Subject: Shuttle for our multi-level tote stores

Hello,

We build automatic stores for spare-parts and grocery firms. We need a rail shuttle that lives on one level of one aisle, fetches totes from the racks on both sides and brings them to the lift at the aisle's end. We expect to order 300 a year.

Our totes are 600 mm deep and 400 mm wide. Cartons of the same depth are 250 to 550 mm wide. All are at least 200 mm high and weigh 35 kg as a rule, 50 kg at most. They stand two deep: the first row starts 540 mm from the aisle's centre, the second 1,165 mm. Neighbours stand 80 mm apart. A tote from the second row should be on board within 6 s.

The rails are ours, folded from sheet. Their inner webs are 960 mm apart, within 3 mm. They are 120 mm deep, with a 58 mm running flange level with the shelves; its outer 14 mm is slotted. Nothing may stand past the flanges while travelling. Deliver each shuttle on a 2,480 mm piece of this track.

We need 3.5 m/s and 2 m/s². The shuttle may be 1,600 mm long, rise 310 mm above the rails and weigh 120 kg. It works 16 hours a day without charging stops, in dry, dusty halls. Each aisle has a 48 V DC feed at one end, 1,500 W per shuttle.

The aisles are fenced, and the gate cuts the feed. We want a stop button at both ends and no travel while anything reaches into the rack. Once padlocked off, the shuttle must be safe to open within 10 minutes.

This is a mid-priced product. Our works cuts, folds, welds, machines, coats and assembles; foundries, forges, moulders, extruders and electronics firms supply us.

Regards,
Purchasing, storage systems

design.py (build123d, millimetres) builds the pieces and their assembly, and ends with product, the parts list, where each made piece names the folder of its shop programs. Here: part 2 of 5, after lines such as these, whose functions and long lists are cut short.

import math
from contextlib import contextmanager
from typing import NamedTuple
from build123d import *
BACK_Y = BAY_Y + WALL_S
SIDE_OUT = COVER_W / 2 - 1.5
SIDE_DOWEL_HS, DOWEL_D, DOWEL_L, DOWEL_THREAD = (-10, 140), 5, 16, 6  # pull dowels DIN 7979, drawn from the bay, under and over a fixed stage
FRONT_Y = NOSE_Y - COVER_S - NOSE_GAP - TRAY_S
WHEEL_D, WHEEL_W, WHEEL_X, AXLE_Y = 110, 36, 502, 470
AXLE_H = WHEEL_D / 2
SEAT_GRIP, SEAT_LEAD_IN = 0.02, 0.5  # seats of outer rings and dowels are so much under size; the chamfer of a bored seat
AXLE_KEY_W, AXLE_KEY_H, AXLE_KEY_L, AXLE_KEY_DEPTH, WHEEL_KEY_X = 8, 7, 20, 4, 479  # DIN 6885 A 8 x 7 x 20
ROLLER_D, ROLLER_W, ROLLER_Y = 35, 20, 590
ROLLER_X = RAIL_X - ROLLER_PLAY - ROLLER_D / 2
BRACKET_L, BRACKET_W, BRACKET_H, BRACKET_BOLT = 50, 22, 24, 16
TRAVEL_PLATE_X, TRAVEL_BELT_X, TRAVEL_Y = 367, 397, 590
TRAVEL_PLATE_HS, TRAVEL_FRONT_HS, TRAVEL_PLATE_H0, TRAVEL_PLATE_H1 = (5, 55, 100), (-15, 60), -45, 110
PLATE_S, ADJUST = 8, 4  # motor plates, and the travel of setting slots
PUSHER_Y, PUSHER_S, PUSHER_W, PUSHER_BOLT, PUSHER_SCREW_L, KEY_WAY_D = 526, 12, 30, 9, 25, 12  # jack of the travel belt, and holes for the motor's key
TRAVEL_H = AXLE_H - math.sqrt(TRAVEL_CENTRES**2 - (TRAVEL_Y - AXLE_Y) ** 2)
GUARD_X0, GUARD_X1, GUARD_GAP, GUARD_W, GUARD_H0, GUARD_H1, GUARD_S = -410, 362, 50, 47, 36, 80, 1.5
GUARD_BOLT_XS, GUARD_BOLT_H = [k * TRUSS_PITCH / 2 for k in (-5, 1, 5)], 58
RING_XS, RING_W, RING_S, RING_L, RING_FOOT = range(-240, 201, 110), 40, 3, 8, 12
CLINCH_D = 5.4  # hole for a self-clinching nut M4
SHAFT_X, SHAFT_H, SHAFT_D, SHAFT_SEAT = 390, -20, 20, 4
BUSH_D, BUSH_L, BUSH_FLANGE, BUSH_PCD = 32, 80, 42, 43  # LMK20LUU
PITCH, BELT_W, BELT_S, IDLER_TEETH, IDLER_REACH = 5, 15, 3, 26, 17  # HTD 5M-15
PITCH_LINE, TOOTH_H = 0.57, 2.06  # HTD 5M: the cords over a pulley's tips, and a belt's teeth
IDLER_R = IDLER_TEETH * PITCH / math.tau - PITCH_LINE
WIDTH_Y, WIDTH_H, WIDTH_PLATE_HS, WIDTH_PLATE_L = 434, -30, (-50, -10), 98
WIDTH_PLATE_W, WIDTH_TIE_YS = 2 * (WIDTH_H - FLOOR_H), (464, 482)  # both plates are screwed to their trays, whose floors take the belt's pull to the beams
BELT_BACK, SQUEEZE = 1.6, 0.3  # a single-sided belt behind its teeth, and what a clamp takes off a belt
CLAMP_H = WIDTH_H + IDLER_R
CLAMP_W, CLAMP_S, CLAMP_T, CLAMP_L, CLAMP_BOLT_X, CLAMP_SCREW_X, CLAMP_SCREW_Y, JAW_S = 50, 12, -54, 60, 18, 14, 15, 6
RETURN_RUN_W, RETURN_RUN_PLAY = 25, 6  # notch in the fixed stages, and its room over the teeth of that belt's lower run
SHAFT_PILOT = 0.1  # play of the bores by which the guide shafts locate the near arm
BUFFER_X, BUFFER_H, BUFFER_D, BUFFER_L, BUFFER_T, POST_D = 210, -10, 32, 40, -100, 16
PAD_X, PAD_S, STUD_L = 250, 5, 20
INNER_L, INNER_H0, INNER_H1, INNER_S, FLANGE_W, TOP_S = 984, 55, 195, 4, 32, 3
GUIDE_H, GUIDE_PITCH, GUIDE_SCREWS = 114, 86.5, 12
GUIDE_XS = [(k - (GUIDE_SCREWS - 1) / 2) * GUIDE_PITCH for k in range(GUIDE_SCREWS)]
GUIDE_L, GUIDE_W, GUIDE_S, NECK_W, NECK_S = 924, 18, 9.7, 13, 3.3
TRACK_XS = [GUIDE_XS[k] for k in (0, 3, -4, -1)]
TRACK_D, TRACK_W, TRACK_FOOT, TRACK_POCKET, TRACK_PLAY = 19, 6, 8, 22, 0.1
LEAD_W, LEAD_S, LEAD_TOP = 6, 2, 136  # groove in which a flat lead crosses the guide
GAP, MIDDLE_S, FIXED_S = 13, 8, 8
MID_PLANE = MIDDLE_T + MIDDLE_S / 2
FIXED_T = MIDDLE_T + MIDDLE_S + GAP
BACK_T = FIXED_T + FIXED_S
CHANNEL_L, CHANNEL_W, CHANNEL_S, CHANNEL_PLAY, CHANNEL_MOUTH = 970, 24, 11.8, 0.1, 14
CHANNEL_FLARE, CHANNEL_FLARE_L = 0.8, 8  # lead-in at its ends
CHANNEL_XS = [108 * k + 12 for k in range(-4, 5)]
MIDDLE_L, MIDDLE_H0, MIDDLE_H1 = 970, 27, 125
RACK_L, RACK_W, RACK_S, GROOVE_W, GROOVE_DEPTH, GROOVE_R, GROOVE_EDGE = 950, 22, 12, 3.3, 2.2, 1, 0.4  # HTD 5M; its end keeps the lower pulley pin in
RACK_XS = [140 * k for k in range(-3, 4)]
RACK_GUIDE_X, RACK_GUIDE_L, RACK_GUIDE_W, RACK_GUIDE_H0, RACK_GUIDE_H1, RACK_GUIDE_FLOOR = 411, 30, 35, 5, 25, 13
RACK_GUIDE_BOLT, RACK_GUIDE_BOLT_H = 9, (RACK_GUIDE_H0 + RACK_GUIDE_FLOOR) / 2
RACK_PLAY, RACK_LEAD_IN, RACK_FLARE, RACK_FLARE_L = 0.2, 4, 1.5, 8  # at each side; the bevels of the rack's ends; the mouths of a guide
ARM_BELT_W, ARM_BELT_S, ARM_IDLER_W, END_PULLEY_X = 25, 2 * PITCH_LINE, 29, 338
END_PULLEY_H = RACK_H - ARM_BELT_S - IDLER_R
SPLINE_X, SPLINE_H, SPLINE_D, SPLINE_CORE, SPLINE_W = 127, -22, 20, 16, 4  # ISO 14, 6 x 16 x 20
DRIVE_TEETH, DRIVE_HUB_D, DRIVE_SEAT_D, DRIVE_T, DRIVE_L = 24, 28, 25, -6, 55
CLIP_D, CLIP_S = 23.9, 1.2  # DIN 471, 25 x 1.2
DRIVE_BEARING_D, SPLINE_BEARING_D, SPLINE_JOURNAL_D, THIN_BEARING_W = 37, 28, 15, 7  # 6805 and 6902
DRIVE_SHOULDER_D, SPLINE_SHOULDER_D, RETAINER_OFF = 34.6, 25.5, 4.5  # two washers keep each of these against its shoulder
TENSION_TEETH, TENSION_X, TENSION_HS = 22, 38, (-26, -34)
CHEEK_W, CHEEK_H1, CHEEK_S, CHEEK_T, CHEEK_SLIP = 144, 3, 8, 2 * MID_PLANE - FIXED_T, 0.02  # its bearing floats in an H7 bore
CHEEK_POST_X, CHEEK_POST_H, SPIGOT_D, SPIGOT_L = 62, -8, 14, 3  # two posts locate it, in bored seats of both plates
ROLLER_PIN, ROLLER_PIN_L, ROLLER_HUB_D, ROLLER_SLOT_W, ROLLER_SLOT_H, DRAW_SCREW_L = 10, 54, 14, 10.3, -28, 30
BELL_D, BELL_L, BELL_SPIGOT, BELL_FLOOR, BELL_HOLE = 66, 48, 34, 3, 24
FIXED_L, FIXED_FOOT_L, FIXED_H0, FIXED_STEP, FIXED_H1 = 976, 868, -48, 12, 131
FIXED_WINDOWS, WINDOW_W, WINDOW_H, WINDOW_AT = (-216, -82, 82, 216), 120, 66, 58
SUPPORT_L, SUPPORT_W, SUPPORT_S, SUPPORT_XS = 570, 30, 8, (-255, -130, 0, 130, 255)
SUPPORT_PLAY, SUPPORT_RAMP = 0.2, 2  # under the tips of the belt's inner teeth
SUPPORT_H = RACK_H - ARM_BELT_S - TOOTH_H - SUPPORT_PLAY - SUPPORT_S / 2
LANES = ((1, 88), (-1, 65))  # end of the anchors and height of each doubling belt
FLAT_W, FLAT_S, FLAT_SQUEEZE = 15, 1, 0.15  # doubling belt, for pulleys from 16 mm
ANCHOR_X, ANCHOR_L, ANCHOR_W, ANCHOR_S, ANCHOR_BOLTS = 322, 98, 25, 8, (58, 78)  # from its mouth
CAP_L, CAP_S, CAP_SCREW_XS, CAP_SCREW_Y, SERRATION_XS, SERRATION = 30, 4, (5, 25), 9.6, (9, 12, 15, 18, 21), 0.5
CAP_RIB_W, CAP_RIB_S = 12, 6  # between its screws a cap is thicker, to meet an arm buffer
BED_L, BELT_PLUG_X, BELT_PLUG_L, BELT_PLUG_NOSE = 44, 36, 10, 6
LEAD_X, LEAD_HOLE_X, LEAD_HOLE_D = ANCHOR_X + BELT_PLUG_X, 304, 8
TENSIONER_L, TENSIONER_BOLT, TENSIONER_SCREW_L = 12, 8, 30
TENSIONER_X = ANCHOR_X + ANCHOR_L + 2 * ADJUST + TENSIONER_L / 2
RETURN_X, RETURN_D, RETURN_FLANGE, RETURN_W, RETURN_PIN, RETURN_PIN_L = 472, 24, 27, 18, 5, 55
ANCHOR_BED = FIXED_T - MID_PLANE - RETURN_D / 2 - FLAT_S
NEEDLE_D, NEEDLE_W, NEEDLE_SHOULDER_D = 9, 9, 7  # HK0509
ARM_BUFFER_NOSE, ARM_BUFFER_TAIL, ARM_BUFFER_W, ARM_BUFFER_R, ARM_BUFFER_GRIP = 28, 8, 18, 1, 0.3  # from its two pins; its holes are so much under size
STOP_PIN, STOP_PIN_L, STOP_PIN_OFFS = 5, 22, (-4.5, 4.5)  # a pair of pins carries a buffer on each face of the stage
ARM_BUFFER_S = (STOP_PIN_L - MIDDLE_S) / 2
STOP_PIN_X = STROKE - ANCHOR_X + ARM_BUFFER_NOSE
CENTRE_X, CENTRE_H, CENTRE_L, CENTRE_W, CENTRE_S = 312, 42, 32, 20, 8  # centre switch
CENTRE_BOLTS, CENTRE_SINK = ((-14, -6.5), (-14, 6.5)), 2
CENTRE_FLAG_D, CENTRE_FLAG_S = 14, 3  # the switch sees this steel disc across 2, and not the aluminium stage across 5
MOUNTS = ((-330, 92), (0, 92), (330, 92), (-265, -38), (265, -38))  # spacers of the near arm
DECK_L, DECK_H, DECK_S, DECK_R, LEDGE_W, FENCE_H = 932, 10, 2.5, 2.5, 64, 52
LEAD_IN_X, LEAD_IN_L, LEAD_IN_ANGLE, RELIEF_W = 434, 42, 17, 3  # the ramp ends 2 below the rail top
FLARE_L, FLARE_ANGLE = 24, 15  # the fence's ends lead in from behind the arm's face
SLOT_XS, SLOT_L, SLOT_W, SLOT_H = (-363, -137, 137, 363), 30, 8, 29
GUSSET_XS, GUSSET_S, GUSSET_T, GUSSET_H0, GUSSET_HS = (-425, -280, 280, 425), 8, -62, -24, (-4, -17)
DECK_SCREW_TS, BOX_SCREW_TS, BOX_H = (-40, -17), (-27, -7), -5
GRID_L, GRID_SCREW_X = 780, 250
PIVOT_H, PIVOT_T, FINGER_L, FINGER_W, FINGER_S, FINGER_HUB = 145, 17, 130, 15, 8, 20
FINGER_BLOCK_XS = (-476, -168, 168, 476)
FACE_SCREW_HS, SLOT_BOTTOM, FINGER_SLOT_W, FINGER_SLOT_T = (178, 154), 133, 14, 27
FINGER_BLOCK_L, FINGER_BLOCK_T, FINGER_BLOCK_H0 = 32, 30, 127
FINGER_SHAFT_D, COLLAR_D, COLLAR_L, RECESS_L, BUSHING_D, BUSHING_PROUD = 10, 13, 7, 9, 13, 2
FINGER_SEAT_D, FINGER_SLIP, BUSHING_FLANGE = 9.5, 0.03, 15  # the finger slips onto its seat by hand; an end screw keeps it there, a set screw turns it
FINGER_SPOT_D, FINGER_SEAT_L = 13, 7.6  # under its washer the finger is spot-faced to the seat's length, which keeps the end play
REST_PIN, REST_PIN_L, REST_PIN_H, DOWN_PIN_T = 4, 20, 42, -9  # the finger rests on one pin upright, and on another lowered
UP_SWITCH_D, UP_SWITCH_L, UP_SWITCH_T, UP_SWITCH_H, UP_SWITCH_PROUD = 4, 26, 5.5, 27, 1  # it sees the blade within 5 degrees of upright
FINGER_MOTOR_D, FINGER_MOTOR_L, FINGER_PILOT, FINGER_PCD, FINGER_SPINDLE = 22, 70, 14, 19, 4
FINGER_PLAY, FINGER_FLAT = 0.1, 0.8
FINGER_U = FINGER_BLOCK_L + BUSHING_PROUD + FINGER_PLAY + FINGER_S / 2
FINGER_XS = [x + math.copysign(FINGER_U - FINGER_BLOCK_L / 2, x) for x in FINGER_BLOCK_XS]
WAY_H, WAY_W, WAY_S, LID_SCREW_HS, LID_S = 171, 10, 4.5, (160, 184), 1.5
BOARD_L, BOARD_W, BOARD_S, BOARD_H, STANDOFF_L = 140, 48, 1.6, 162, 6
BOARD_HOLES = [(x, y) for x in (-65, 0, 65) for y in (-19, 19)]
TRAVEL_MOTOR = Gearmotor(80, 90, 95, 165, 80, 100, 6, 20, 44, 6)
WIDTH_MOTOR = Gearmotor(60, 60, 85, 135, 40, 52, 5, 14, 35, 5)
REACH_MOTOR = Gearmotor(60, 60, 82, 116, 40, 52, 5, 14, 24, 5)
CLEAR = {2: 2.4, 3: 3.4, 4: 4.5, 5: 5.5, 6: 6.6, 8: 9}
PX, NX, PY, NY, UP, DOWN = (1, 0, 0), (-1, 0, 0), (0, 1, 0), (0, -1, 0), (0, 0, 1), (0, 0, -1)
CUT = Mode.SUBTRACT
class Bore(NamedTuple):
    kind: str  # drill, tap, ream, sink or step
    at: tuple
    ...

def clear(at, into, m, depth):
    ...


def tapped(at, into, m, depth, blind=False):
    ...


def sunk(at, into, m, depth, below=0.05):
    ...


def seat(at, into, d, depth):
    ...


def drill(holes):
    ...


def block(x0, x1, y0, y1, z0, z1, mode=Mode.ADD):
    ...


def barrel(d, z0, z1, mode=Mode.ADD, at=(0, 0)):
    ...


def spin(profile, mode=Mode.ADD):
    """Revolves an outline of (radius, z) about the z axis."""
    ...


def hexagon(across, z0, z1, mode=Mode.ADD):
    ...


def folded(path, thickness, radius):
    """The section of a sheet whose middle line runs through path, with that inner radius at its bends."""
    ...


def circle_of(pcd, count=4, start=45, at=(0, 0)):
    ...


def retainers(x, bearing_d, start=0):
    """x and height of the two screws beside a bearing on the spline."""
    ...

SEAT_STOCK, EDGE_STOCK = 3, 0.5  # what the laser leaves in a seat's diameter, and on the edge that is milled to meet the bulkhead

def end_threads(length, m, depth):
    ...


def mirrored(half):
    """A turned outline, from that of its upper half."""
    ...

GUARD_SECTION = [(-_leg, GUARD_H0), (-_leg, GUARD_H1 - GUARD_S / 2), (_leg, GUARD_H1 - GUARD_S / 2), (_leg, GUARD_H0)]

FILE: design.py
GUARD_HOLES = ([clear((x, -GUARD_W / 2, GUARD_BOLT_H), PY, 5, GUARD_S) for x in GUARD_BOLT_XS]
               + [Bore("drill", (x, GUARD_W / 2, GUARD_BOLT_H), NY, KEY_WAY_D, GUARD_S) for x in GUARD_BOLT_XS]
               + [Bore("drill", (x + RING_FOOT, 0, GUARD_H1), DOWN, CLINCH_D, GUARD_S) for x in RING_XS])


def make_axle_guard():
    with BuildPart() as guard:
        extrude(Plane.YZ.offset(GUARD_X0) * folded(GUARD_SECTION, GUARD_S, GUARD_S), GUARD_X1 - GUARD_X0, dir=PX)
        drill(GUARD_HOLES)
    return guard.part


BRACKET_HOLES = ([clear((BRACKET_W, k * BRACKET_BOLT, BRACKET_H / 2), NX, 5, BRACKET_W) for k in (-1, 1)]
                 + [tapped((ROLLER_X - SIDE_OUT, 0, 0), UP, 8, BRACKET_H)])


def make_roller_bracket():
    with BuildPart() as bracket:
        block(0, BRACKET_W, -BRACKET_L / 2, BRACKET_L / 2, 0, BRACKET_H)
        drill(BRACKET_HOLES)
    return bracket.part


# Motor plates: x runs from the bulkhead's back to the nose, y is the height.
TRAVEL_AT = (TRAVEL_Y - BACK_Y, TRAVEL_H)
TRAVEL_PLATE_HOLES = ([tapped((0, h, PLATE_S / 2), PX, 5, 14, True) for h in TRAVEL_PLATE_HS]
                      + [tapped((FRONT_Y - BACK_Y, h, PLATE_S / 2), NX, 4, 12, True) for h in TRAVEL_FRONT_HS]
                      + [clear((PUSHER_Y - BACK_Y, TRAVEL_H + k * PUSHER_BOLT, PLATE_S), DOWN, 4, PLATE_S) for k in (-1, 1)])


def travel_plate_blank():
    with BuildSketch() as blank:
        with Locations((0, TRAVEL_PLATE_H0)):
            Rectangle(FRONT_Y - BACK_Y, TRAVEL_PLATE_H1 - TRAVEL_PLATE_H0, align=Align.MIN)
        with Locations((AXLE_Y - BACK_Y, AXLE_H)):
            Circle(35, mode=CUT)
        with Locations(TRAVEL_AT):
            SlotCenterToCenter(ADJUST, TRAVEL_MOTOR.pilot + 0.4, mode=CUT)
        with Locations(*circle_of(TRAVEL_MOTOR.pcd, at=TRAVEL_AT)):
            SlotCenterToCenter(ADJUST, CLEAR[6], mode=CUT)
    return blank.sketch


def make_travel_motor_plate():
    with BuildPart() as plate:
        extrude(travel_plate_blank(), PLATE_S)
        drill(TRAVEL_PLATE_HOLES)
    return plate.part


JACK_BLOCK_HOLES = [tapped((0, k * PUSHER_BOLT, 0), UP, 4, PUSHER_S) for k in (-1, 1)] + [tapped((-PUSHER_S / 2, 0, PUSHER_S / 2), PX, 6, PUSHER_S)]


def make_jack_block():  # its screw pushes the travel motor along its slots
    with BuildPart() as piece:
        block(-PUSHER_S / 2, PUSHER_S / 2, -PUSHER_W / 2, PUSHER_W / 2, 0, PUSHER_S)
        drill(JACK_BLOCK_HOLES)
    return piece.part


WIDTH_AT = (WIDTH_Y - BACK_Y, 0)
PLATE_FOOT_HOLES = ([tapped((0, h - WIDTH_H, PLATE_S / 2), PX, 5, 14, True) for h in WIDTH_PLATE_HS]
                    + [tapped((y - BACK_Y, -WIDTH_PLATE_W / 2, PLATE_S / 2), PY, 5, 16, True) for y in WIDTH_TIE_YS])
JACK_NECK, JACK_THREAD = 22, 12
IDLER_PLATE_HOLES = PLATE_FOOT_HOLES + [Bore("drill", (0, 0, PLATE_S / 2), PX, CLEAR[4], JACK_NECK, True), tapped((JACK_NECK, 0, PLATE_S / 2), PX, 4, JACK_THREAD)]
WIDTH_SEAT = seat((*WIDTH_AT, PLATE_S), DOWN, WIDTH_MOTOR.pilot, PLATE_S)
WIDTH_PLATE_HOLES = [clear((*p, PLATE_S), DOWN, 5, PLATE_S) for p in circle_of(WIDTH_MOTOR.pcd, at=WIDTH_AT)] + PLATE_FOOT_HOLES


def width_plate_blank(bore=None):
    """With a bore for the motor's pilot, or else with a slot for the idler."""
    with BuildSketch() as blank:
        Rectangle(WIDTH_PLATE_L, WIDTH_PLATE_W, align=(Align.MIN, Align.CENTER))
        fillet(blank.vertices().group_by(Axis.X)[-1], 6)
        with Locations(WIDTH_AT):
            Circle(bore / 2, mode=CUT) if bore else SlotCenterToCenter(3 * ADJUST, CLEAR[6], mode=CUT)
    return blank.sketch


def make_width_motor_plate():
    with BuildPart() as plate:
        extrude(width_plate_blank(WIDTH_MOTOR.pilot - SEAT_STOCK), PLATE_S)
        drill([WIDTH_SEAT, *WIDTH_PLATE_HOLES])
    return plate.part


def make_idler_plate():
    with BuildPart() as plate:
        extrude(width_plate_blank(), PLATE_S)
        drill(IDLER_PLATE_HOLES)
    return plate.part


BELL_OUTSIDE = [(BELL_SPIGOT / 2 - 0.52, -3), (BELL_SPIGOT / 2 - 0.02, -2.5), (BELL_SPIGOT / 2 - 0.02, 0), (BELL_D / 2, 0), (BELL_D / 2, BELL_L)]
BELL_INSIDE = [(REACH_MOTOR.pilot / 2 + 0.5, BELL_L), (REACH_MOTOR.pilot / 2, BELL_L - 0.5), (REACH_MOTOR.pilot / 2, BELL_FLOOR), (BELL_HOLE / 2, BELL_FLOOR), (BELL_HOLE / 2, -3)]
COUPLING_D, COUPLING_L, COUPLING_Z, COUPLING_SCREW = 36, 39, 5, 9
BELL_HOLES = ([clear((*p, BELL_L), DOWN, 5, BELL_L) for p in circle_of(REACH_MOTOR.pcd)]
              + [Bore("drill", (0, BELL_D / 2, COUPLING_Z + COUPLING_SCREW), NY, 10, 15)])  # the last lets a key reach the coupling


def make_bell():
    with BuildPart() as bell:
        spin(BELL_OUTSIDE + BELL_INSIDE)
        drill(BELL_HOLES)
    return bell.part


# ======== Fixed stages: back on z = 0, bay face up. hand is 1 on the far arm, -1 on the near one.
def tension_rollers(hand):
    """x and height of the inner one, and of the outer one."""
    return [(hand * (SPLINE_X + k * TENSION_X), h) for k, h in zip((-1, 1), TENSION_HS)]


def cheek_holes(x):
    """In the cheek, and in the fixed stage, about a spline at x: for the screws of the posts, and for the draw screws."""
    return ([clear((x + k * CHEEK_POST_X, CHEEK_POST_H, 0), UP, 6, CHEEK_S) for k in (-1, 1)]
            + [clear((x + k * TENSION_X, FIXED_H0, CHEEK_S / 2), PY, 4, 2 * ADJUST) for k in (-1, 1)])


def post_seats(x, z):
    return [seat((x + k * CHEEK_POST_X, CHEEK_POST_H, z), DOWN if z else UP, SPIGOT_D, SPIGOT_L) for k in (-1, 1)]


def roller_slots(x):
    with BuildSketch() as slots:
        with Locations(*[(x + k * TENSION_X, ROLLER_SLOT_H) for k in (-1, 1)]):
            SlotCenterToCenter(4 * ADJUST, ROLLER_SLOT_W, rotation=90)
    return slots.sketch


RACK_GUIDE_BOLTS = [(side * RACK_GUIDE_X + k * RACK_GUIDE_BOLT, RACK_GUIDE_BOLT_H) for side in (-1, 1) for k in (-1, 1)]
TENSIONER_BOLTS = [(end * TENSIONER_X, h + k * TENSIONER_BOLT) for end, h in LANES for k in (-1, 1)]


def fixed_holes(hand):
    back = lambda x, h: (x, h, 0)
    holes = [sunk(back(*p), UP, 4, FIXED_S, 0.02) for p in [(x, GUIDE_H) for x in GUIDE_XS] + TENSIONER_BOLTS]
    holes += [clear(back(*p), UP, 4, FIXED_S) for p in [(x, SUPPORT_H) for x in SUPPORT_XS] + RACK_GUIDE_BOLTS]
    holes += [clear(back(x, h), UP, 5, FIXED_S) for x in GUSSET_XS for h in GUSSET_HS]
    holes += [clear(back(side * x, h), UP, 6, FIXED_S) for side in (-1, 1) for x, h in ((END_PULLEY_X, END_PULLEY_H), (BUFFER_X, BUFFER_H))]
    holes += cheek_holes(hand * SPLINE_X)
    holes += [Bore("drill", back(side * LEAD_HOLE_X, BOX_H), UP, LEAD_HOLE_D, FIXED_S) for side in (-1, 1)]
    holes += [tapped(back(CENTRE_X + x, CENTRE_H + h), UP, 3, FIXED_S) for x, h in CENTRE_BOLTS]
    holes += [tapped(back(*p), UP, 4, FIXED_S) for p in retainers(hand * SPLINE_X, DRIVE_BEARING_D)]
    if hand < 0:
        return holes + [tapped(back(*p), UP, 6, FIXED_S) for p in MOUNTS]
    holes += [tapped(back(*p), UP, 5, FIXED_S) for side in (-1, 1) for p in circle_of(BUSH_PCD, at=(side * SHAFT_X, SHAFT_H))]
    return holes + [clear(back(k * CLAMP_BOLT_X, CLAMP_H + CLAMP_S / 2), UP, 5, FIXED_S) for k in (-1, 1)]


def pulley_seat(hand):
    return seat((hand * SPLINE_X, SPLINE_H, 0), UP, DRIVE_BEARING_D - SEAT_GRIP, THIN_BEARING_W)


def shaft_pilots(hand):
    return [seat((side * SHAFT_X, SHAFT_H, 0), UP, SHAFT_D + SHAFT_PILOT, FIXED_S) for side in (-1, 1) if hand < 0]


ANCHOR_SCREWS = [(end * (ANCHOR_X + x), h) for end, h in LANES for x in ANCHOR_BOLTS]
ANCHOR_SLOTS = ANCHOR_SCREWS + [(end * LEAD_X, h) for end, h in LANES]  # the last two pass the leads of the belt plugs
ANCHOR_SLOT_W = 5


def fixed_blank(hand):
    with BuildSketch() as blank:
        with Locations((0, FIXED_STEP)):
            Rectangle(FIXED_L, FIXED_H1 - FIXED_STEP, align=(Align.CENTER, Align.MIN))
            Rectangle(FIXED_FOOT_L, FIXED_STEP - FIXED_H0, align=(Align.CENTER, Align.MAX))
        fillet(blank.vertices(), 4)
        with Locations((0, FIXED_H0)):
            RectangleRounded(RETURN_RUN_W, 2 * (WIDTH_H - IDLER_R + TOOTH_H + RETURN_RUN_PLAY - FIXED_H0), 3, mode=CUT)
        with Locations(*[(x, WINDOW_AT) for x in FIXED_WINDOWS]):
            RectangleRounded(WINDOW_W, WINDOW_H, 10, mode=CUT)
        with Locations((-SHAFT_X, SHAFT_H), (SHAFT_X, SHAFT_H)):
            Circle(SHAFT_D / 2 + 2 if hand > 0 else (SHAFT_D - SEAT_STOCK) / 2, mode=CUT)
        with Locations((hand * SPLINE_X, SPLINE_H)):
            Circle(DRIVE_SHOULDER_D / 2, mode=CUT)
        with Locations((0, CLAMP_H)):
            RectangleRounded(BELT_W + 6, 10, 2, mode=CUT)
        add(roller_slots(hand * SPLINE_X), mode=CUT)
    return blank.sketch


def fixed_stage(hand):
    with BuildPart() as stage:
        extrude(fixed_blank(hand), FIXED_S)
        with BuildSketch():
            with Locations(*ANCHOR_SLOTS):
                SlotCenterToCenter(2 * ADJUST, ANCHOR_SLOT_W)
        extrude(amount=FIXED_S, mode=CUT)
        drill([pulley_seat(hand), *shaft_pilots(hand), *fixed_holes(hand)])
        drill(post_seats(hand * SPLINE_X, FIXED_S))
    return stage.part


def make_near_fixed_stage():
    return fixed_stage(-1)


def make_far_fixed_stage():
    return fixed_stage(1)


CHEEK_SEAT = seat((0, SPLINE_H, 0), UP, DRIVE_BEARING_D + CHEEK_SLIP, CHEEK_S)


def cheek_blank():
    with BuildSketch() as blank:
        with Locations((0, FIXED_H0)):
            RectangleRounded(CHEEK_W, CHEEK_H1 - FIXED_H0, 4, align=(Align.CENTER, Align.MIN))
        with Locations((0, SPLINE_H)):
            Circle((DRIVE_BEARING_D - SEAT_STOCK) / 2, mode=CUT)
        add(roller_slots(0), mode=CUT)
    return blank.sketch


def make_cheek():
    with BuildPart() as cheek:
        extrude(cheek_blank(), CHEEK_S)
        drill([CHEEK_SEAT, *cheek_holes(0)])
        drill(post_seats(0, 0))
    return cheek.part


CHEEK_GAP = FIXED_T - CHEEK_T
_spigot, _end = SPIGOT_D / 2 - 0.01, CHEEK_GAP / 2 + SPIGOT_L  # g6
CHEEK_POST_HALF = [(0, _end), (_spigot - 0.5, _end), (_spigot, _end - 0.5), (_spigot, CHEEK_GAP / 2 - 1), (POST_D / 2, CHEEK_GAP / 2 - 2)]
CHEEK_POST_HOLES = end_threads(2 * _end, 6, 13)


def make_cheek_post():
    with BuildPart() as post:
        spin(mirrored(CHEEK_POST_HALF))
        drill(CHEEK_POST_HOLES)
    return post.part


ROLLER_PIN_HOLES = [tapped((0, -ROLLER_PIN / 2, k * (CHEEK_GAP + CHEEK_S) / 2), PY, 4, ROLLER_PIN) for k in (-1, 1)]


def make_roller_pin():
    with BuildPart() as pin:
        barrel(ROLLER_PIN, -ROLLER_PIN_L / 2, ROLLER_PIN_L / 2)
        drill(ROLLER_PIN_HOLES)
    return pin.part


# A rack guide's origin lies on the rack's middle line, at the height of the rail top.
RACK_GUIDE_BACK = FIXED_T - MID_PLANE
_wall, _mouth = RACK_W / 2 + RACK_PLAY, RACK_GUIDE_L / 2
RACK_GUIDE_WALL = [(-_mouth, _wall + RACK_FLARE), (RACK_FLARE_L - _mouth, _wall), (_mouth - RACK_FLARE_L, _wall), (_mouth, _wall + RACK_FLARE)]
RACK_GUIDE_HOLES = [tapped((k * RACK_GUIDE_BOLT, RACK_GUIDE_BACK, RACK_GUIDE_BOLT_H), NY, 4, 10, True) for k in (-1, 1)]


def make_rack_guide():
    with BuildPart() as guide:
        block(-RACK_GUIDE_L / 2, RACK_GUIDE_L / 2, RACK_GUIDE_BACK - RACK_GUIDE_W, RACK_GUIDE_BACK, RACK_GUIDE_H0, RACK_GUIDE_H1)
        with BuildSketch(Plane.XY.offset(RACK_GUIDE_FLOOR)):
            Polygon(*mirrored(RACK_GUIDE_WALL)[::-1], align=None)
        extrude(amount=RACK_GUIDE_H1 - RACK_GUIDE_FLOOR, mode=CUT)
        drill(RACK_GUIDE_HOLES)
    return guide.part


GUIDE_HOLES = ([tapped((x, 0, 0), UP, 4, GUIDE_S) for x in GUIDE_XS if x not in TRACK_XS]
               + [Bore("drill", (x, 0, 0), UP, TRACK_FOOT + 0.5, GUIDE_S) for x in TRACK_XS[1:3]])

def make_guide_rail():
    with BuildPart() as rail:
        block(-GUIDE_L / 2, GUIDE_L / 2, -NECK_W / 2, NECK_W / 2, 0, NECK_S)
        block(-GUIDE_L / 2, GUIDE_L / 2, -GUIDE_W / 2, GUIDE_W / 2, NECK_S, GUIDE_S)
        for x in TRACK_XS[1:3]:
            block(x - TRACK_POCKET / 2, x + TRACK_POCKET / 2, -GUIDE_W, GUIDE_W, NECK_S, GUIDE_S, CUT)
        drill(GUIDE_HOLES)
    return rail.part


CHANNEL_FLOOR, CHANNEL_ROOF, CHANNEL_SINK = GAP - GUIDE_S - CHANNEL_PLAY, GAP - NECK_S + CHANNEL_PLAY, 0.2
CHANNEL_ROOM = TRACK_D + TRACK_PLAY
CHANNEL_HOLES = [sunk((x, 0, CHANNEL_FLOOR), DOWN, 4, CHANNEL_FLOOR, CHANNEL_SINK + 0.02) for x in CHANNEL_XS]


def make_guide_channel():  # back to back, the two channels are also the flanges that stiffen the middle stage sideways
    end, middle, high = CHANNEL_L / 2, (CHANNEL_FLOOR + CHANNEL_ROOF) / 2, CHANNEL_ROOF - CHANNEL_FLOOR
    with BuildPart() as channel:
        block(-end, end, -CHANNEL_W / 2, CHANNEL_W / 2, 0, CHANNEL_S)
        block(-end, end, -CHANNEL_ROOM / 2, CHANNEL_ROOM / 2, CHANNEL_FLOOR, CHANNEL_ROOF, CUT)
        block(-end, end, -CHANNEL_MOUTH / 2, CHANNEL_MOUTH / 2, CHANNEL_ROOF, CHANNEL_S, CUT)
        for side in (-1, 1):
            for x, flare in ((end - CHANNEL_FLARE_L, 0), (end, CHANNEL_FLARE)):
                with BuildSketch(Plane.YZ.offset(side * x)):
                    with Locations((0, middle)):
                        Rectangle(CHANNEL_ROOM + 2 * flare, high + 2 * flare)
            loft(ruled=True, mode=CUT)
        drill(CHANNEL_HOLES)
    return channel.part


SUPPORT_HOLES = [tapped((x, 0, 0), NY, 4, 10, True) for x in SUPPORT_XS]


def make_belt_support():
    with BuildPart() as support:
        block(-SUPPORT_L / 2, SUPPORT_L / 2, -SUPPORT_W, 0, -SUPPORT_S / 2, SUPPORT_S / 2)
        chamfer(support.edges().filter_by(Axis.Y).group_by(Axis.Z)[-1], SUPPORT_RAMP)
        drill(SUPPORT_HOLES)
    return support.part


LEDGE_H = DECK_H - DECK_S
GUSSET_OUTLINE = [(FIXED_T, GUSSET_H0), (FIXED_T, SUPPORT_H - SUPPORT_S / 2), (4, SUPPORT_H - SUPPORT_S / 2), (-2, LEDGE_H),
                  (GUSSET_T, LEDGE_H), (GUSSET_T, -3), (5, GUSSET_H0)]
GUSSET_HOLES = ([clear((t, BOX_H, GUSSET_S), DOWN, 4, GUSSET_S) for t in BOX_SCREW_TS]
                + [tapped((FIXED_T, h, GUSSET_S / 2), NX, 5, 14, True) for h in GUSSET_HS]
                + [tapped((t, LEDGE_H, GUSSET_S / 2), NY, 3, 7, True) for t in DECK_SCREW_TS])


def gusset_blank():
    with BuildSketch() as blank:
        Polygon(*GUSSET_OUTLINE, align=None)
    return blank.sketch


def make_deck_bracket():
    with BuildPart() as bracket:
        extrude(gusset_blank(), GUSSET_S)
        drill(GUSSET_HOLES)
    return bracket.part


# The deck lies as in its arm.
DECK_SECTION = [(-LEDGE_W, DECK_H - DECK_S / 2), (-DECK_S / 2, DECK_H - DECK_S / 2), (-DECK_S / 2, FENCE_H)]
DECK_FOLD_X = LEAD_IN_X - 6
DECK_TAB_T = -DECK_S - DECK_R - RELIEF_W
FLARE_X = DECK_L / 2 - FLARE_L


def lead_in(x, level, length, angle):
    """The middle line of an end of the deck, which is bent at x."""
    return [(DECK_FOLD_X, level), (x, level), (x + length * math.cos(math.radians(angle)), level + length * math.sin(math.radians(angle)))]


DECK_TAB_SECTION = lead_in(LEAD_IN_X, DECK_H - DECK_S / 2, LEAD_IN_L, -LEAD_IN_ANGLE)
FLARE_SECTION = lead_in(FLARE_X, -DECK_S / 2, FLARE_L, FLARE_ANGLE)
FENCE_FOOT, FENCE_BEVEL = DECK_H + DECK_R + RELIEF_W, 16  # the inner stage's lower anchor passes over the bevels of the flared ends
DECK_HOLES = ([sunk((x, t, DECK_H), DOWN, 3, DECK_S, 0) for x in GUSSET_XS for t in DECK_SCREW_TS]
              + [sunk((side * GRID_SCREW_X, -DECK_S, SLOT_H), PY, 3, DECK_S, 0) for side in (-1, 1)])


def make_deck():
    with BuildPart() as deck:
        extrude(Plane.YZ * folded(DECK_SECTION, DECK_S, DECK_R), DECK_FOLD_X, both=True)
        tab = Plane.XZ.offset(-DECK_TAB_T) * folded(DECK_TAB_SECTION, DECK_S, DECK_R)
        for side in (tab, tab.mirror(Plane.YZ)):
            extrude(side, LEDGE_W + DECK_TAB_T, dir=NY)
        flare = Plane.XY.offset(FENCE_FOOT) * folded(FLARE_SECTION, DECK_S, DECK_R)
        for side in (flare, flare.mirror(Plane.YZ)):
            extrude(side, FENCE_H - FENCE_FOOT, dir=UP)
        chamfer([edge for edge in deck.edges().group_by(Axis.Z)[-1] if abs(edge.center().X) > FLARE_SECTION[-1][0] - 0.1], FENCE_BEVEL)
        with BuildSketch(Plane.XZ):
            with Locations(*[(x, SLOT_H) for x in SLOT_XS]):
                SlotOverall(SLOT_L, SLOT_W)
        extrude(amount=DECK_S, mode=CUT)
        drill(DECK_HOLES)
    return deck.part


POST_L = FIXED_T - BUFFER_T - BUFFER_L
POST_HOLES = [tapped((0, 0, 0), UP, 6, 11, True), tapped((0, 0, POST_L), DOWN, 8, STUD_L + 2, True)]


def make_buffer_post():
    with BuildPart() as post:
        barrel(POST_D, 0, POST_L)
        chamfer(post.edges().filter_by(GeomType.CIRCLE), 0.5)
        drill(POST_HOLES)
    return post.part


def spline_section(play=0.0):
    """ISO 14, 6 x 16 x 20."""
    with BuildSketch() as section:
        for angle in (0, 60, 120):
            Rectangle(SPLINE_D + 2, SPLINE_W - play, rotation=angle + 30)
        Circle(SPLINE_D / 2 + (0.15 if play == 0 else 0), mode=Mode.INTERSECT)
        Circle(SPLINE_CORE / 2 - play / 2)
    return section.sketch


# Along the sleeve: circlip, the cheek's bearing, the pulley's hub and teeth, a collar, the stage's bearing, circlip.
_hub, _collar, _shoulder = (t - DRIVE_T for t in (CHEEK_T, MID_PLANE + ARM_BELT_W / 2, BACK_T - THIN_BEARING_W))
CLIP_GROOVE = CLIP_S + 0.1
CLIP_ZS = (_hub - THIN_BEARING_W - CLIP_GROOVE, _shoulder + THIN_BEARING_W)
_ring_seat, _pulley_seat = DRIVE_SEAT_D / 2 + 0.005, DRIVE_SEAT_D / 2 + 0.025  # k6 under the bearings; t6 under the pulley, which holds 60 N m where 18 are asked
SLEEVE_OUTSIDE = [(_ring_seat - 0.5, 0), (_ring_seat, 0.5), (_ring_seat, _hub), (_pulley_seat, _hub + 1), (_pulley_seat, _collar), (DRIVE_HUB_D / 2, _collar),
                  (DRIVE_HUB_D / 2, _shoulder), (_ring_seat, _shoulder), (_ring_seat, DRIVE_L - 0.5), (_ring_seat - 0.5, DRIVE_L)]
SLEEVE_MOUTHS = [[(SPLINE_D / 2 + 0.5, z), (SPLINE_CORE / 2 - 0.5, z + way * (SPLINE_D - SPLINE_CORE + 2) / 2)] for z, way in ((0, 1), (DRIVE_L, -1))]


def make_spline_sleeve():  # its two bearings take the belt's pull, and the spline that it slides on carries only torque
    with BuildPart() as sleeve:
        spin([(0, 0), *SLEEVE_OUTSIDE, (0, DRIVE_L)])
        for z in CLIP_ZS:
            spin([(CLIP_D / 2, z), (DRIVE_SEAT_D, z), (DRIVE_SEAT_D, z + CLIP_GROOVE), (CLIP_D / 2, z + CLIP_GROOVE)], CUT)
        for mouth, throat in SLEEVE_MOUTHS:
            spin([(0, mouth[1]), mouth, throat, (0, throat[1])], CUT)
        extrude(spline_section(), DRIVE_L, mode=CUT)
    return sleeve.part


def groove_places(length):
    return [PITCH * (k + 0.5) - length / 2 for k in range(length // PITCH)]


def toothed(length, height):
    """The side of a bar that has grooves for an HTD 5M belt along its top."""
    half, root, end, mouth = GROOVE_W / 2, height - GROOVE_DEPTH, length / 2, GROOVE_W / 2 + GROOVE_EDGE
    flank = height - GROOVE_EDGE
    groove = [Edge.make_line((k * mouth, height), (k * half, flank)) for k in (-1, 1)]
    groove += FilletPolyline((-half, flank), (-half, root), (half, root), (half, flank), radius=GROOVE_R).edges()
    lands = [-end, *[x + k * mouth for x in groove_places(length) for k in (-1, 1)], end]
    outline = [edge.moved(Pos(x, 0)) for x in groove_places(length) for edge in groove]
    outline += [Edge.make_line((a, height), (b, height)) for a, b in zip(lands[::2], lands[1::2])]
    outline += Polyline((end, height), (end, 0), (-end, 0), (-end, height)).edges()
    return Face(Wire.combine(outline)[0])


CLAMP_REACH, CLAMP_BED_W, CLAMP_BED = FIXED_T - CLAMP_T, BELT_W + 1, BELT_BACK - SQUEEZE
CLAMP_SCREWS = [(i * CLAMP_SCREW_X, k * CLAMP_SCREW_Y) for i in (-1, 1) for k in (-1, 1)]
CLAMP_HOLES = ([tapped((x, y, 0), UP, 4, CLAMP_S) for x, y in CLAMP_SCREWS]
               + [tapped((k * CLAMP_BOLT_X, CLAMP_REACH - CLAMP_L / 2, CLAMP_S / 2), NY, 5, 14, True) for k in (-1, 1)])
JAW_HOLES = [clear((x, y, 0), DOWN, 4, JAW_S) for x, y in CLAMP_SCREWS]


def make_belt_clamp():
    with BuildPart() as clamp:
        block(-CLAMP_W / 2, CLAMP_W / 2, -CLAMP_L / 2, CLAMP_REACH - CLAMP_L / 2, 0, CLAMP_S)
        block(-CLAMP_BED_W / 2, CLAMP_BED_W / 2, -CLAMP_REACH, CLAMP_REACH, 0, CLAMP_BED, CUT)
        drill(CLAMP_HOLES)
    return clamp.part


def make_belt_jaw():  # it holds six teeth of each end of the belt
    side = Pos(0, 0, -JAW_S) * (Plane.YZ * toothed(CLAMP_L, JAW_S))
    with BuildPart() as jaw:
        extrude(side, CLAMP_W / 2, both=True)
        drill(JAW_HOLES)
    return jaw.part


# ======== Middle stage: back on z = 0; y is the height above its lower edge
MIDDLE_W = MIDDLE_H1 - MIDDLE_H0
STOP_PINS = [(-end * STOP_PIN_X, h + off) for end, h in LANES for off in STOP_PIN_OFFS]
MIDDLE_HOLES = (
    [tapped((side * x, GUIDE_H - MIDDLE_H0, MIDDLE_S), DOWN, 4, MIDDLE_S) for side in (-1, 1) for x in CHANNEL_XS]
    + [Bore("ream", (x, h - MIDDLE_H0, MIDDLE_S), DOWN, STOP_PIN - SEAT_GRIP, MIDDLE_S) for x, h in STOP_PINS]
    + [tapped((CENTRE_X, CENTRE_H - MIDDLE_H0, MIDDLE_S), DOWN, 3, MIDDLE_S)]
    + [tapped((x, 0, MIDDLE_S / 2), PY, 3, 8, True) for x in RACK_XS]
    + [Bore("ream", (-end * RETURN_X, MIDDLE_W * (end > 0), MIDDLE_S / 2), (0, -end, 0), RETURN_PIN - SEAT_GRIP, RETURN_PIN_L, True) for end, h in LANES])


def middle_blank():
    with BuildSketch() as blank:
        Rectangle(MIDDLE_L, MIDDLE_W, align=(Align.CENTER, Align.MIN))
        fillet(blank.vertices(), 2)
        with Locations(*[(-end * MIDDLE_L / 2, h - MIDDLE_H0) for end, h in LANES]):
            RectangleRounded(MIDDLE_L - 2 * RETURN_X + RETURN_FLANGE + 5, RETURN_W + 0.6, 1, mode=CUT)
    return blank.sketch


def make_middle_stage():
    with BuildPart() as stage:
        extrude(middle_blank(), MIDDLE_S)
        drill(MIDDLE_HOLES)
    return stage.part


def make_arm_buffer():  # its origin lies between its pins, and its nose points along x
    with BuildPart() as buffer:
        with BuildSketch():
            with Locations((-ARM_BUFFER_TAIL, 0)):
                RectangleRounded(ARM_BUFFER_TAIL + ARM_BUFFER_NOSE, ARM_BUFFER_W, ARM_BUFFER_R, align=(Align.MIN, Align.CENTER))
            with Locations(*[(0, off) for off in STOP_PIN_OFFS]):
                Circle((STOP_PIN - ARM_BUFFER_GRIP) / 2, mode=CUT)
        extrude(amount=ARM_BUFFER_S)
    return buffer.part


CENTRE_FLAG_HOLES = [sunk((0, 0, CENTRE_FLAG_S), DOWN, 3, CENTRE_FLAG_S, 0)]


def centre_flag_blank():
    with BuildSketch() as blank:
        Circle(CENTRE_FLAG_D / 2)
    return blank.sketch


def make_centre_flag():
    with BuildPart() as flag:
        extrude(centre_flag_blank(), CENTRE_FLAG_S)
        drill(CENTRE_FLAG_HOLES)
    return flag.part


RACK_HOLES = [Bore("step", (x, RACK_W / 2, RACK_S), DOWN, CLEAR[3], RACK_S, head=6, head_depth=6) for x in RACK_XS]


def make_rack():
    side = Plane.XZ * toothed(RACK_L, RACK_S)
    with BuildPart() as rack:
        extrude(side, RACK_W, dir=PY)
        with BuildSketch():
            with Locations(*[(k * RACK_L / 2, y) for k in (-1, 1) for y in (0, RACK_W)]):
                RegularPolygon(RACK_LEAD_IN, 4)
        extrude(amount=RACK_S, mode=CUT)
        with BuildSketch(Plane.XZ):
            with Locations(*[(k * RACK_L / 2, RACK_S) for k in (-1, 1)]):
                RegularPolygon(RACK_LEAD_IN, 4)
        extrude(amount=-RACK_W, mode=CUT)
        drill(RACK_HOLES)
    return rack.part


RETURN_BORE, RETURN_TRACK = NEEDLE_D - SEAT_GRIP, FLAT_W + 0.4
RETURN_INSIDE = [(RETURN_BORE / 2 + SEAT_LEAD_IN, RETURN_W / 2), (RETURN_BORE / 2, RETURN_W / 2 - SEAT_LEAD_IN), (RETURN_BORE / 2, -NEEDLE_W / 2),
                 (NEEDLE_SHOULDER_D / 2, -NEEDLE_W / 2), (NEEDLE_SHOULDER_D / 2, -RETURN_W / 2)]


def make_return_pulley():
    with BuildPart() as pulley:
        spin(mirrored([(RETURN_FLANGE / 2, RETURN_W / 2), (RETURN_FLANGE / 2, RETURN_TRACK / 2), (RETURN_D / 2, RETURN_TRACK / 2)]) + RETURN_INSIDE[::-1])
    return pulley.part


# An anchor's origin is in its mouth, on the stage's plate. Four screws beside the belt squeeze it onto a serrated bed; two others in the tail hold the anchor.
CAP_SCREWS = [(x, k * CAP_SCREW_Y) for x in CAP_SCREW_XS for k in (-1, 1)]
ANCHOR_HOLES = ([tapped((*p, ANCHOR_BED), DOWN, 3, ANCHOR_BED) for p in CAP_SCREWS] + [tapped((x, 0, ANCHOR_S), DOWN, 4, ANCHOR_S) for x in ANCHOR_BOLTS]
                + [Bore("drill", (BELT_PLUG_X, 0, ANCHOR_BED), DOWN, BELT_PLUG_NOSE + 0.2, ANCHOR_BED), tapped((ANCHOR_L, 0, ANCHOR_S / 2), NX, 4, 14.5, True)])
CAP_HOLES = [clear((*p, CAP_S), DOWN, 3, CAP_S) for p in CAP_SCREWS]
TENSIONER_HOLES = [tapped((0, k * TENSIONER_BOLT, 0), UP, 4, ANCHOR_S) for k in (-1, 1)] + [clear((TENSIONER_L / 2, 0, ANCHOR_S / 2), NX, 4, TENSIONER_L)]


def make_anchor():
    with BuildPart() as anchor:
        block(0, ANCHOR_L, -ANCHOR_W / 2, ANCHOR_W / 2, 0, ANCHOR_S)
        block(0, BED_L, -ANCHOR_W, ANCHOR_W, ANCHOR_BED, ANCHOR_S, CUT)
        with BuildSketch(Plane.XZ):
            with Locations(*[(x, ANCHOR_BED) for x in SERRATION_XS]):
                RegularPolygon(SERRATION, 4)
        extrude(amount=ANCHOR_W, both=True, mode=CUT)
        drill(ANCHOR_HOLES)
    return anchor.part


def make_anchor_cap():
    with BuildPart() as cap:
        block(0, CAP_L, -ANCHOR_W / 2, ANCHOR_W / 2, 0, CAP_RIB_S)
        for side in (-1, 1):
            block(0, CAP_L, side * CAP_RIB_W / 2, side * ANCHOR_W, CAP_S, CAP_RIB_S, CUT)
        drill(CAP_HOLES)
    return cap.part


def make_tension_block():  # its screw draws an anchor of the fixed stage along its slots
    with BuildPart() as piece:
        block(-TENSIONER_L / 2, TENSIONER_L / 2, -ANCHOR_W / 2, ANCHOR_W / 2, 0, ANCHOR_S)
        drill(TENSIONER_HOLES)
    return piece.part


# ======== Inner stage: its origin lies on its face, on the line of the guide screws
_low, _high = INNER_H0 - GUIDE_H, INNER_H1 - GUIDE_H
INNER_SECTION = [(0, _low), (INNER_S, _low), (INNER_S, _high - TOP_S), (FLANGE_W, _high - TOP_S), (FLANGE_W, _high), (0, _high)]
INNER_SCREWS = [(x, GUIDE_H) for x in GUIDE_XS] + [(x, h) for x in FINGER_BLOCK_XS for h in FACE_SCREW_HS] + ANCHOR_SCREWS
INNER_HOLES = ([sunk((x, 0, h - GUIDE_H), PY, 4, INNER_S, 0.02) for x, h in INNER_SCREWS]
               + [sunk((x, PIVOT_T, _high), DOWN, 3, TOP_S, 0) for x in FINGER_BLOCK_XS])
LEAD_GROOVES = [(end * LEAD_X, (h + LEAD_TOP) / 2 - GUIDE_H, LEAD_TOP - h) for end, h in LANES]  # x, middle and length


def make_inner_stage():
    with BuildPart() as stage:
        with BuildSketch(Plane.YZ):
            Polygon(*INNER_SECTION, align=None)
        extrude(amount=INNER_L / 2, both=True)
        with BuildSketch(Plane.XZ):
            with Locations(*[(x, _high) for x in FINGER_XS[1:3]]):
                RectangleRounded(FINGER_SLOT_W, 2 * (INNER_H1 - SLOT_BOTTOM), 5)
        extrude(amount=-FINGER_SLOT_T, mode=CUT)
        with BuildSketch(Plane.XZ.offset(-INNER_S)):
            for x, z, length in LEAD_GROOVES:
                with Locations((x, z)):
                    SlotCenterToCenter(length, LEAD_W, rotation=90)
        extrude(amount=LEAD_S, mode=CUT)
        drill(INNER_HOLES)
    return stage.part


LID_H0, LID_H1 = FINGER_BLOCK_H0, INNER_H1 - TOP_S - 0.5
STANDOFF_D = 4.2


def lid_blank():
    """Its origin is the middle of the board."""
    with BuildSketch() as blank:
        with Locations((0, (LID_H0 + LID_H1) / 2 - BOARD_H)):
            RectangleRounded(INNER_L, LID_H1 - LID_H0, 2)
        with Locations(*[(x, h - BOARD_H) for x in FINGER_BLOCK_XS for h in LID_SCREW_HS]):
            Circle(CLEAR[3] / 2, mode=CUT)
        with Locations(*BOARD_HOLES):
            Circle(STANDOFF_D / 2, mode=CUT)
    return blank.sketch


def make_lid():
    with BuildPart() as lid:
        extrude(lid_blank(), LID_S)
    return lid.part


def make_finger_board():
    with BuildPart() as board:
        with BuildSketch():
            Rectangle(BOARD_L, BOARD_W)
            with Locations(*BOARD_HOLES):
                Circle(1.6, mode=CUT)
        extrude(amount=BOARD_S)
    return board.part


# A finger block's origin is on the pivot, in the motor's face; hand 1 has its finger toward +x.
BLOCK_FACE, BLOCK_BACK = INNER_S - PIVOT_T, FINGER_BLOCK_T - PIVOT_T
BLOCK_FOOT, BLOCK_TOP = FINGER_BLOCK_H0 - PIVOT_H, INNER_H1 - TOP_S - PIVOT_H
MOTOR_SCREW_SEAT, REST_PIN_OFF = 12, (FINGER_W + REST_PIN) / 2
REST_PINS = ((REST_PIN_OFF, REST_PIN_H), (DOWN_PIN_T, -REST_PIN_OFF))


def finger_block_holes(hand):
    end, middle, inward = hand * FINGER_BLOCK_L, hand * FINGER_BLOCK_L / 2, (-hand, 0, 0)
    holes = [Bore("ream", (end, 0, 0), inward, BUSHING_D, FINGER_BLOCK_L), Bore("drill", (end, UP_SWITCH_T, UP_SWITCH_H), inward, UP_SWITCH_D + 0.1, FINGER_BLOCK_L)]
    holes += [Bore("ream", (end, *p), inward, REST_PIN - SEAT_GRIP, REST_PIN_L / 2, True) for p in REST_PINS]
    holes += [Bore("step", (end, 0, k * FINGER_PCD / 2), inward, CLEAR[2], FINGER_BLOCK_L, head=4, head_depth=FINGER_BLOCK_L - MOTOR_SCREW_SEAT) for k in (-1, 1)]
    holes += [tapped((middle, BLOCK_FACE, h - PIVOT_H), PY, 4, 7.2, True) for h in FACE_SCREW_HS]
    holes += [tapped((middle, BLOCK_BACK, h - PIVOT_H), NY, 3, 6, True) for h in LID_SCREW_HS]
    return holes + [tapped((middle, 0, BLOCK_TOP), DOWN, 3, 6, True)]


def finger_block():
    with BuildPart() as piece:
        block(0, FINGER_BLOCK_L, BLOCK_FACE, BLOCK_BACK, BLOCK_FOOT, BLOCK_TOP)
        block(0, FINGER_BLOCK_L, BLOCK_BACK - WAY_S, BLOCK_BACK, WAY_H - PIVOT_H - WAY_W / 2, WAY_H - PIVOT_H + WAY_W / 2, CUT)
        drill([*finger_block_holes(1), seat((0, 0, 0), PX, FINGER_PILOT, RECESS_L), seat((FINGER_BLOCK_L, 0, 0), NX, BUSHING_D, 1)])
    return piece.part


def make_right_finger_block():
    return finger_block()


def make_left_finger_block():
    with BuildPart() as piece:
        add(finger_block())
        mirror(about=Plane.YZ, mode=Mode.REPLACE)
    return piece.part


# The finger shaft's origin is in the motor's face; its flat looks toward -x, which lies square to the blade, where the pull doesn't bear.
COLLAR_Z = RECESS_L - FINGER_PLAY - COLLAR_L
FINGER_SHOULDER, FLAT_L = FINGER_U - FINGER_S / 2, 5
FINGER_END = FINGER_SHOULDER + FINGER_SEAT_L
_journal, _finger_seat = FINGER_SHAFT_D / 2 - 0.015, (FINGER_SEAT_D - FINGER_SLIP) / 2
FINGER_SHAFT_OUTSIDE = [(_finger_seat - 0.5, FINGER_END), (_finger_seat, FINGER_END - 0.5), (_finger_seat, FINGER_SHOULDER), (_journal, FINGER_SHOULDER),
                        (_journal, COLLAR_Z + COLLAR_L), (COLLAR_D / 2, COLLAR_Z + COLLAR_L), (COLLAR_D / 2, COLLAR_Z)]
FINGER_SHAFT_HOLES = [Bore("ream", (0, 0, COLLAR_Z), UP, FINGER_SPINDLE, 10, True), tapped((-COLLAR_D / 2, 0, COLLAR_Z + COLLAR_L / 2), PX, 3, COLLAR_D),
                      tapped((0, 0, FINGER_END), DOWN, 4, 9, True)]


def make_finger_shaft():
    with BuildPart() as shaft:
        spin([(0, FINGER_END), *FINGER_SHAFT_OUTSIDE, (0, COLLAR_Z)])
        block(-FINGER_SHAFT_D, FINGER_FLAT - FINGER_SEAT_D / 2, -FINGER_SHAFT_D, FINGER_SHAFT_D, FINGER_U - FLAT_L / 2, FINGER_U + FLAT_L / 2, CUT)
        drill(FINGER_SHAFT_HOLES)
    return shaft.part


FINGER_HOLES = [Bore("ream", (0, 0, FINGER_S), DOWN, FINGER_SEAT_D, FINGER_S), tapped((0, -FINGER_HUB / 2, FINGER_S / 2), PY, 4, FINGER_HUB / 2 - 2)]


def finger_blank():
    with BuildSketch() as blank:
        Rectangle(FINGER_L, FINGER_W, align=(Align.MIN, Align.CENTER))
        fillet(blank.vertices().group_by(Axis.X)[-1], 4)
        Circle(FINGER_HUB / 2)
    return blank.sketch


def make_finger():
    with BuildPart() as finger:
        extrude(finger_blank(), FINGER_S)
        barrel(FINGER_SPOT_D, FINGER_SEAT_L, FINGER_S, CUT)
        drill(FINGER_HOLES)
    return finger.part


# ======== Standard parts and bought units
HEX_KEYS = {2: 1.5, 3: 2.5, 4: 3, 5: 4, 6: 5, 8: 6}
CAP_HEADS = {2: 3.8, 3: 5.5, 4: 7, 5: 8.5, 6: 10, 8: 13}
BUTTON_HEADS = {3: 5.7, 4: 7.6, 5: 9.5, 6: 10.5}
STANDARDS = {"Cap": "ISO4762", "Button": "ISO7380", "Countersunk": "ISO10642", "Set": "ISO4026", "Hex": "ISO4017"}
HEX_HEADS = {4: (7, 2.8), 5: (8, 3.5), 6: (10, 4)}
WASHERS = {"Washer M4": (4.3, 9, 0.8), "Washer M6": (6.4, 12, 1.6), "Retaining washer": (4.3, 12, 1), "Spline washer": (6.4, 18, 1.6)}


def make_screw(kind, m, length):
    r, tip = m / 2, 0.1 * m
    head, key, top, deep = {
        "Cap": lambda: ([(r, 0), (CAP_HEADS[m] / 2, 0), (CAP_HEADS[m] / 2, m), (0, m)], HEX_KEYS[m], m, 0.55 * m),
        "Button": lambda: ([(r, 0), (BUTTON_HEADS[m] / 2, 0), (BUTTON_HEADS[m] / 2, 0.12 * m), (0.7 * m, 0.38 * m), (0.42 * m, 0.55 * m), (0, 0.55 * m)], 0.63 * m, 0.55 * m, 0.35 * m),
        "Countersunk": lambda: ([(r, -0.62 * m), (1.12 * m, 0), (0, 0)], 0.63 * m, 0, 0.44 * m),
        "Set": lambda: ([(r, 0), (0, 0)], 0.5 * m, 0, 0.39 * length),
    }[kind]()
    with BuildPart() as screw:
        spin([(0, -length), (r - tip, -length), (r, tip - length), *head])
        hexagon(key, top - deep, top, CUT)
    return screw.part


def make_bolt(m, length):
    across, height = HEX_HEADS[m]
    with BuildPart() as bolt:
        hexagon(across, 0, height)
        spin([(0, -length), (0.4 * m, -length), (m / 2, 0.1 * m - length), (m / 2, 0), (0, 0)])
    return bolt.part


def make_ring(bore, outside, width):
    with BuildPart() as ring:
        barrel(outside, 0, width)
        barrel(bore, 0, width, CUT)
    return ring.part


def make_dowel(d, length):
    with BuildPart() as pin:
        barrel(d, 0, length)
        chamfer(pin.edges().filter_by(GeomType.CIRCLE), 0.1 * d)
    return pin.part


def make_pull_dowel():
    with BuildPart() as pin:
        add(make_dowel(DOWEL_D, DOWEL_L))
        barrel(3, 0, DOWEL_THREAD, CUT)
    return pin.part


def make_clinch_nut():
    with BuildPart() as nut:
        spin([(2, -0.9), (CLINCH_D / 2, -0.9), (CLINCH_D / 2, 0), (3.95, 0), (3.95, 2), (2, 2)])
    return nut.part


def make_nut(m, across, height):
    with BuildPart() as nut:
        hexagon(across, 0, height)
        barrel(m, 0, height, CUT)
    return nut.part


def make_lock_nut():
    with BuildPart() as nut:
        hexagon(10, 0, 5.2)
        spin([(0, 5.2), (4.7, 5.2), (4, 7), (0, 7)])
        barrel(6, 0, 7, CUT)
    return nut.part


def make_circlip():
    with BuildPart() as clip:
        barrel(28.6, 0, CLIP_S)
        barrel(CLIP_D, 0, CLIP_S, CUT)
        block(0, CLIP_D, -1.5, 1.5, 0, CLIP_S, CUT)
    return clip.part


def make_key():
    with BuildPart() as key:
        with BuildSketch():
            SlotOverall(AXLE_KEY_L, AXLE_KEY_W)
        extrude(amount=AXLE_KEY_H)
    return key.part


def make_pad():
    with BuildPart() as pad:
        spin([(0, 0), (10, 0), (8.4, -PAD_S), (0, -PAD_S)])
    return pad.part


def make_buffer(d, length):
    with BuildPart() as buffer:
        barrel(d, 0, length)
        fillet(buffer.edges().sort_by(Axis.Z)[-1], d / 4)
        barrel(8, -STUD_L, 0)
    return buffer.part


def motor_plugs(motor):
    """z of the power plug and of the encoder plug."""
    return [-motor.gear_l - 28, -motor.gear_l - motor.motor_l + 16]


PLUG_H, SHAFT_ROOT = 12, 20


def make_gearmotor(motor):
    back = -motor.gear_l - motor.motor_l
    with BuildPart() as case:
        barrel(motor.frame, -motor.gear_l, 0)
        barrel(motor.pilot - 0.03, 0, 3)
        if motor.flange > motor.frame:
            with BuildSketch():
                RectangleRounded(motor.flange, motor.flange, 6)
            extrude(amount=-14)
        for z0, z1, corner in ((22 - motor.gear_l, -motor.gear_l - 8, 4), (-motor.gear_l - 8, back + 30, 11), (back + 30, back, 15)):
            with BuildSketch(Plane.XY.offset(z0)) as section:
                Rectangle(motor.frame + 0.2, motor.frame + 0.2)
                chamfer(section.vertices(), corner)
            extrude(amount=z1 - z0)
        for z in motor_plugs(motor):
            block(-9, 9, motor.frame / 2, motor.frame / 2 + PLUG_H, z - 9, z + 9)
        barrel(motor.shaft + 0.06, -SHAFT_ROOT, 3, CUT)
        barrel(motor.shaft + 8.2, -12.05, -5.95, CUT)
        for p in circle_of(motor.pcd):
            barrel(motor.thread, -12, 0, CUT, p)
    return case.part


def make_motor_shaft(motor):
    with BuildPart() as shaft:
        barrel(motor.shaft - 0.01, 1 - SHAFT_ROOT, motor.shaft_l)
        barrel(motor.shaft + 8, -12, -6)
        block(0, motor.shaft / 2 + motor.key * 0.4, -motor.key / 2, motor.key / 2, max(6, motor.shaft_l - 26), motor.shaft_l - 2)
    return shaft.part


def tip_radius(teeth, pitch):
    return teeth * pitch / math.tau - (PITCH_LINE if pitch == 5 else 0.69)


def htd_gap(r, pitch):
    """One gap of an HTD pulley (ISO 13050) of tip radius r: a round root, and flanks that open toward the tips."""
    root, flank, mouth = r - 0.44 * pitch, 0.32 * pitch, 0.42 * pitch
    with BuildSketch() as gap:
        with BuildLine():
            ThreePointArc((root + flank, flank), (root, 0), (root + flank, -flank))
            Polyline((root + flank, -flank), (r, -mouth), (r + 1, -mouth), (r + 1, mouth), (r, mouth), (root + flank, flank))
        make_face()
    return gap.sketch


def make_pulley(teeth, pitch, width, bore, key=0, screw=0, flanged=True):
    """An HTD pulley about z = 0: keyway toward +x, set screw from -x."""
    r = tip_radius(teeth, pitch)
    gap = htd_gap(r, pitch)
    with BuildPart() as pulley:
        with BuildSketch():
            Circle(r)
            with PolarLocations(0, teeth, 180 / teeth):
                add(gap, mode=CUT)
        extrude(amount=width / 2, both=True)
        for side in (-1, 1) * flanged:
            barrel(2 * r + 5.5, side * (width / 2 - 1.5), side * width / 2)
        barrel(bore, -width, width, CUT)
        if key:
            block(0, bore / 2 + key * 0.45, -key / 2, key / 2, -width, width, CUT)
            drill([Bore("drill", (-r, 0, 0), PX, screw, r)])
    return pulley.part


def make_drive_pulley():
    with BuildPart() as pulley:
        add(make_pulley(DRIVE_TEETH, PITCH, ARM_BELT_W, DRIVE_SEAT_D, flanged=False))
        barrel(DRIVE_HUB_D, -CHEEK_GAP / 2, -ARM_BELT_W / 2)
        barrel(DRIVE_SEAT_D, -CHEEK_GAP / 2, 0, CUT)
    return pulley.part

def make_roller_hub():
    end, collar, race = CHEEK_GAP / 2 - 0.1, ARM_IDLER_W / 2 + 0.05, ROLLER_HUB_D / 2 - 0.02
    with BuildPart() as hub:
        spin(mirrored([(ROLLER_PIN / 2 + 0.02, end), (race + 2, end), (race + 2, collar), (race, collar)]))
    return hub.part


IDLER_W, IDLER_PIN, IDLER_FOOT = 20, 10, 28


def make_idler_stud(width):
    z0, z1 = IDLER_REACH - width / 2 - 0.05, IDLER_REACH + width / 2 + 0.05
    with BuildPart() as stud:
        spin([(3, 0), (IDLER_FOOT / 2, 0), (IDLER_FOOT / 2, z0), (IDLER_PIN / 2 - 0.02, z0), (IDLER_PIN / 2 - 0.02, z1), (7, z1), (7, z1 + 1.5), (0, z1 + 1.5), (0, 12), (3, 12)])
    return stud.part


TRACK_Z, TRACK_RIM = (NECK_S + GUIDE_S) / 2, 10


def make_track_stud():
    r, top = TRACK_FOOT / 2, TRACK_Z + TRACK_W / 2
    with BuildPart() as stud:
        spin([(2, 0), (r, 0), (r, TRACK_Z - 1), (TRACK_RIM / 2, TRACK_Z - 1), (TRACK_RIM / 2, TRACK_Z + 1), (r, TRACK_Z + 1), (r, top), (2, top)])
    return stud.part


def make_track_roller():
    with BuildPart() as roller:
        barrel(TRACK_D, -TRACK_W / 2, TRACK_W / 2)
        chamfer(roller.edges().filter_by(GeomType.CIRCLE), 0.3)
        barrel(TRACK_FOOT + 0.04, -TRACK_W, TRACK_W, CUT)
        barrel(TRACK_RIM + 0.04, -1.03, 1.03, CUT)
    return roller.part


ROLLER_DROP = 3 + ROLLER_W / 2
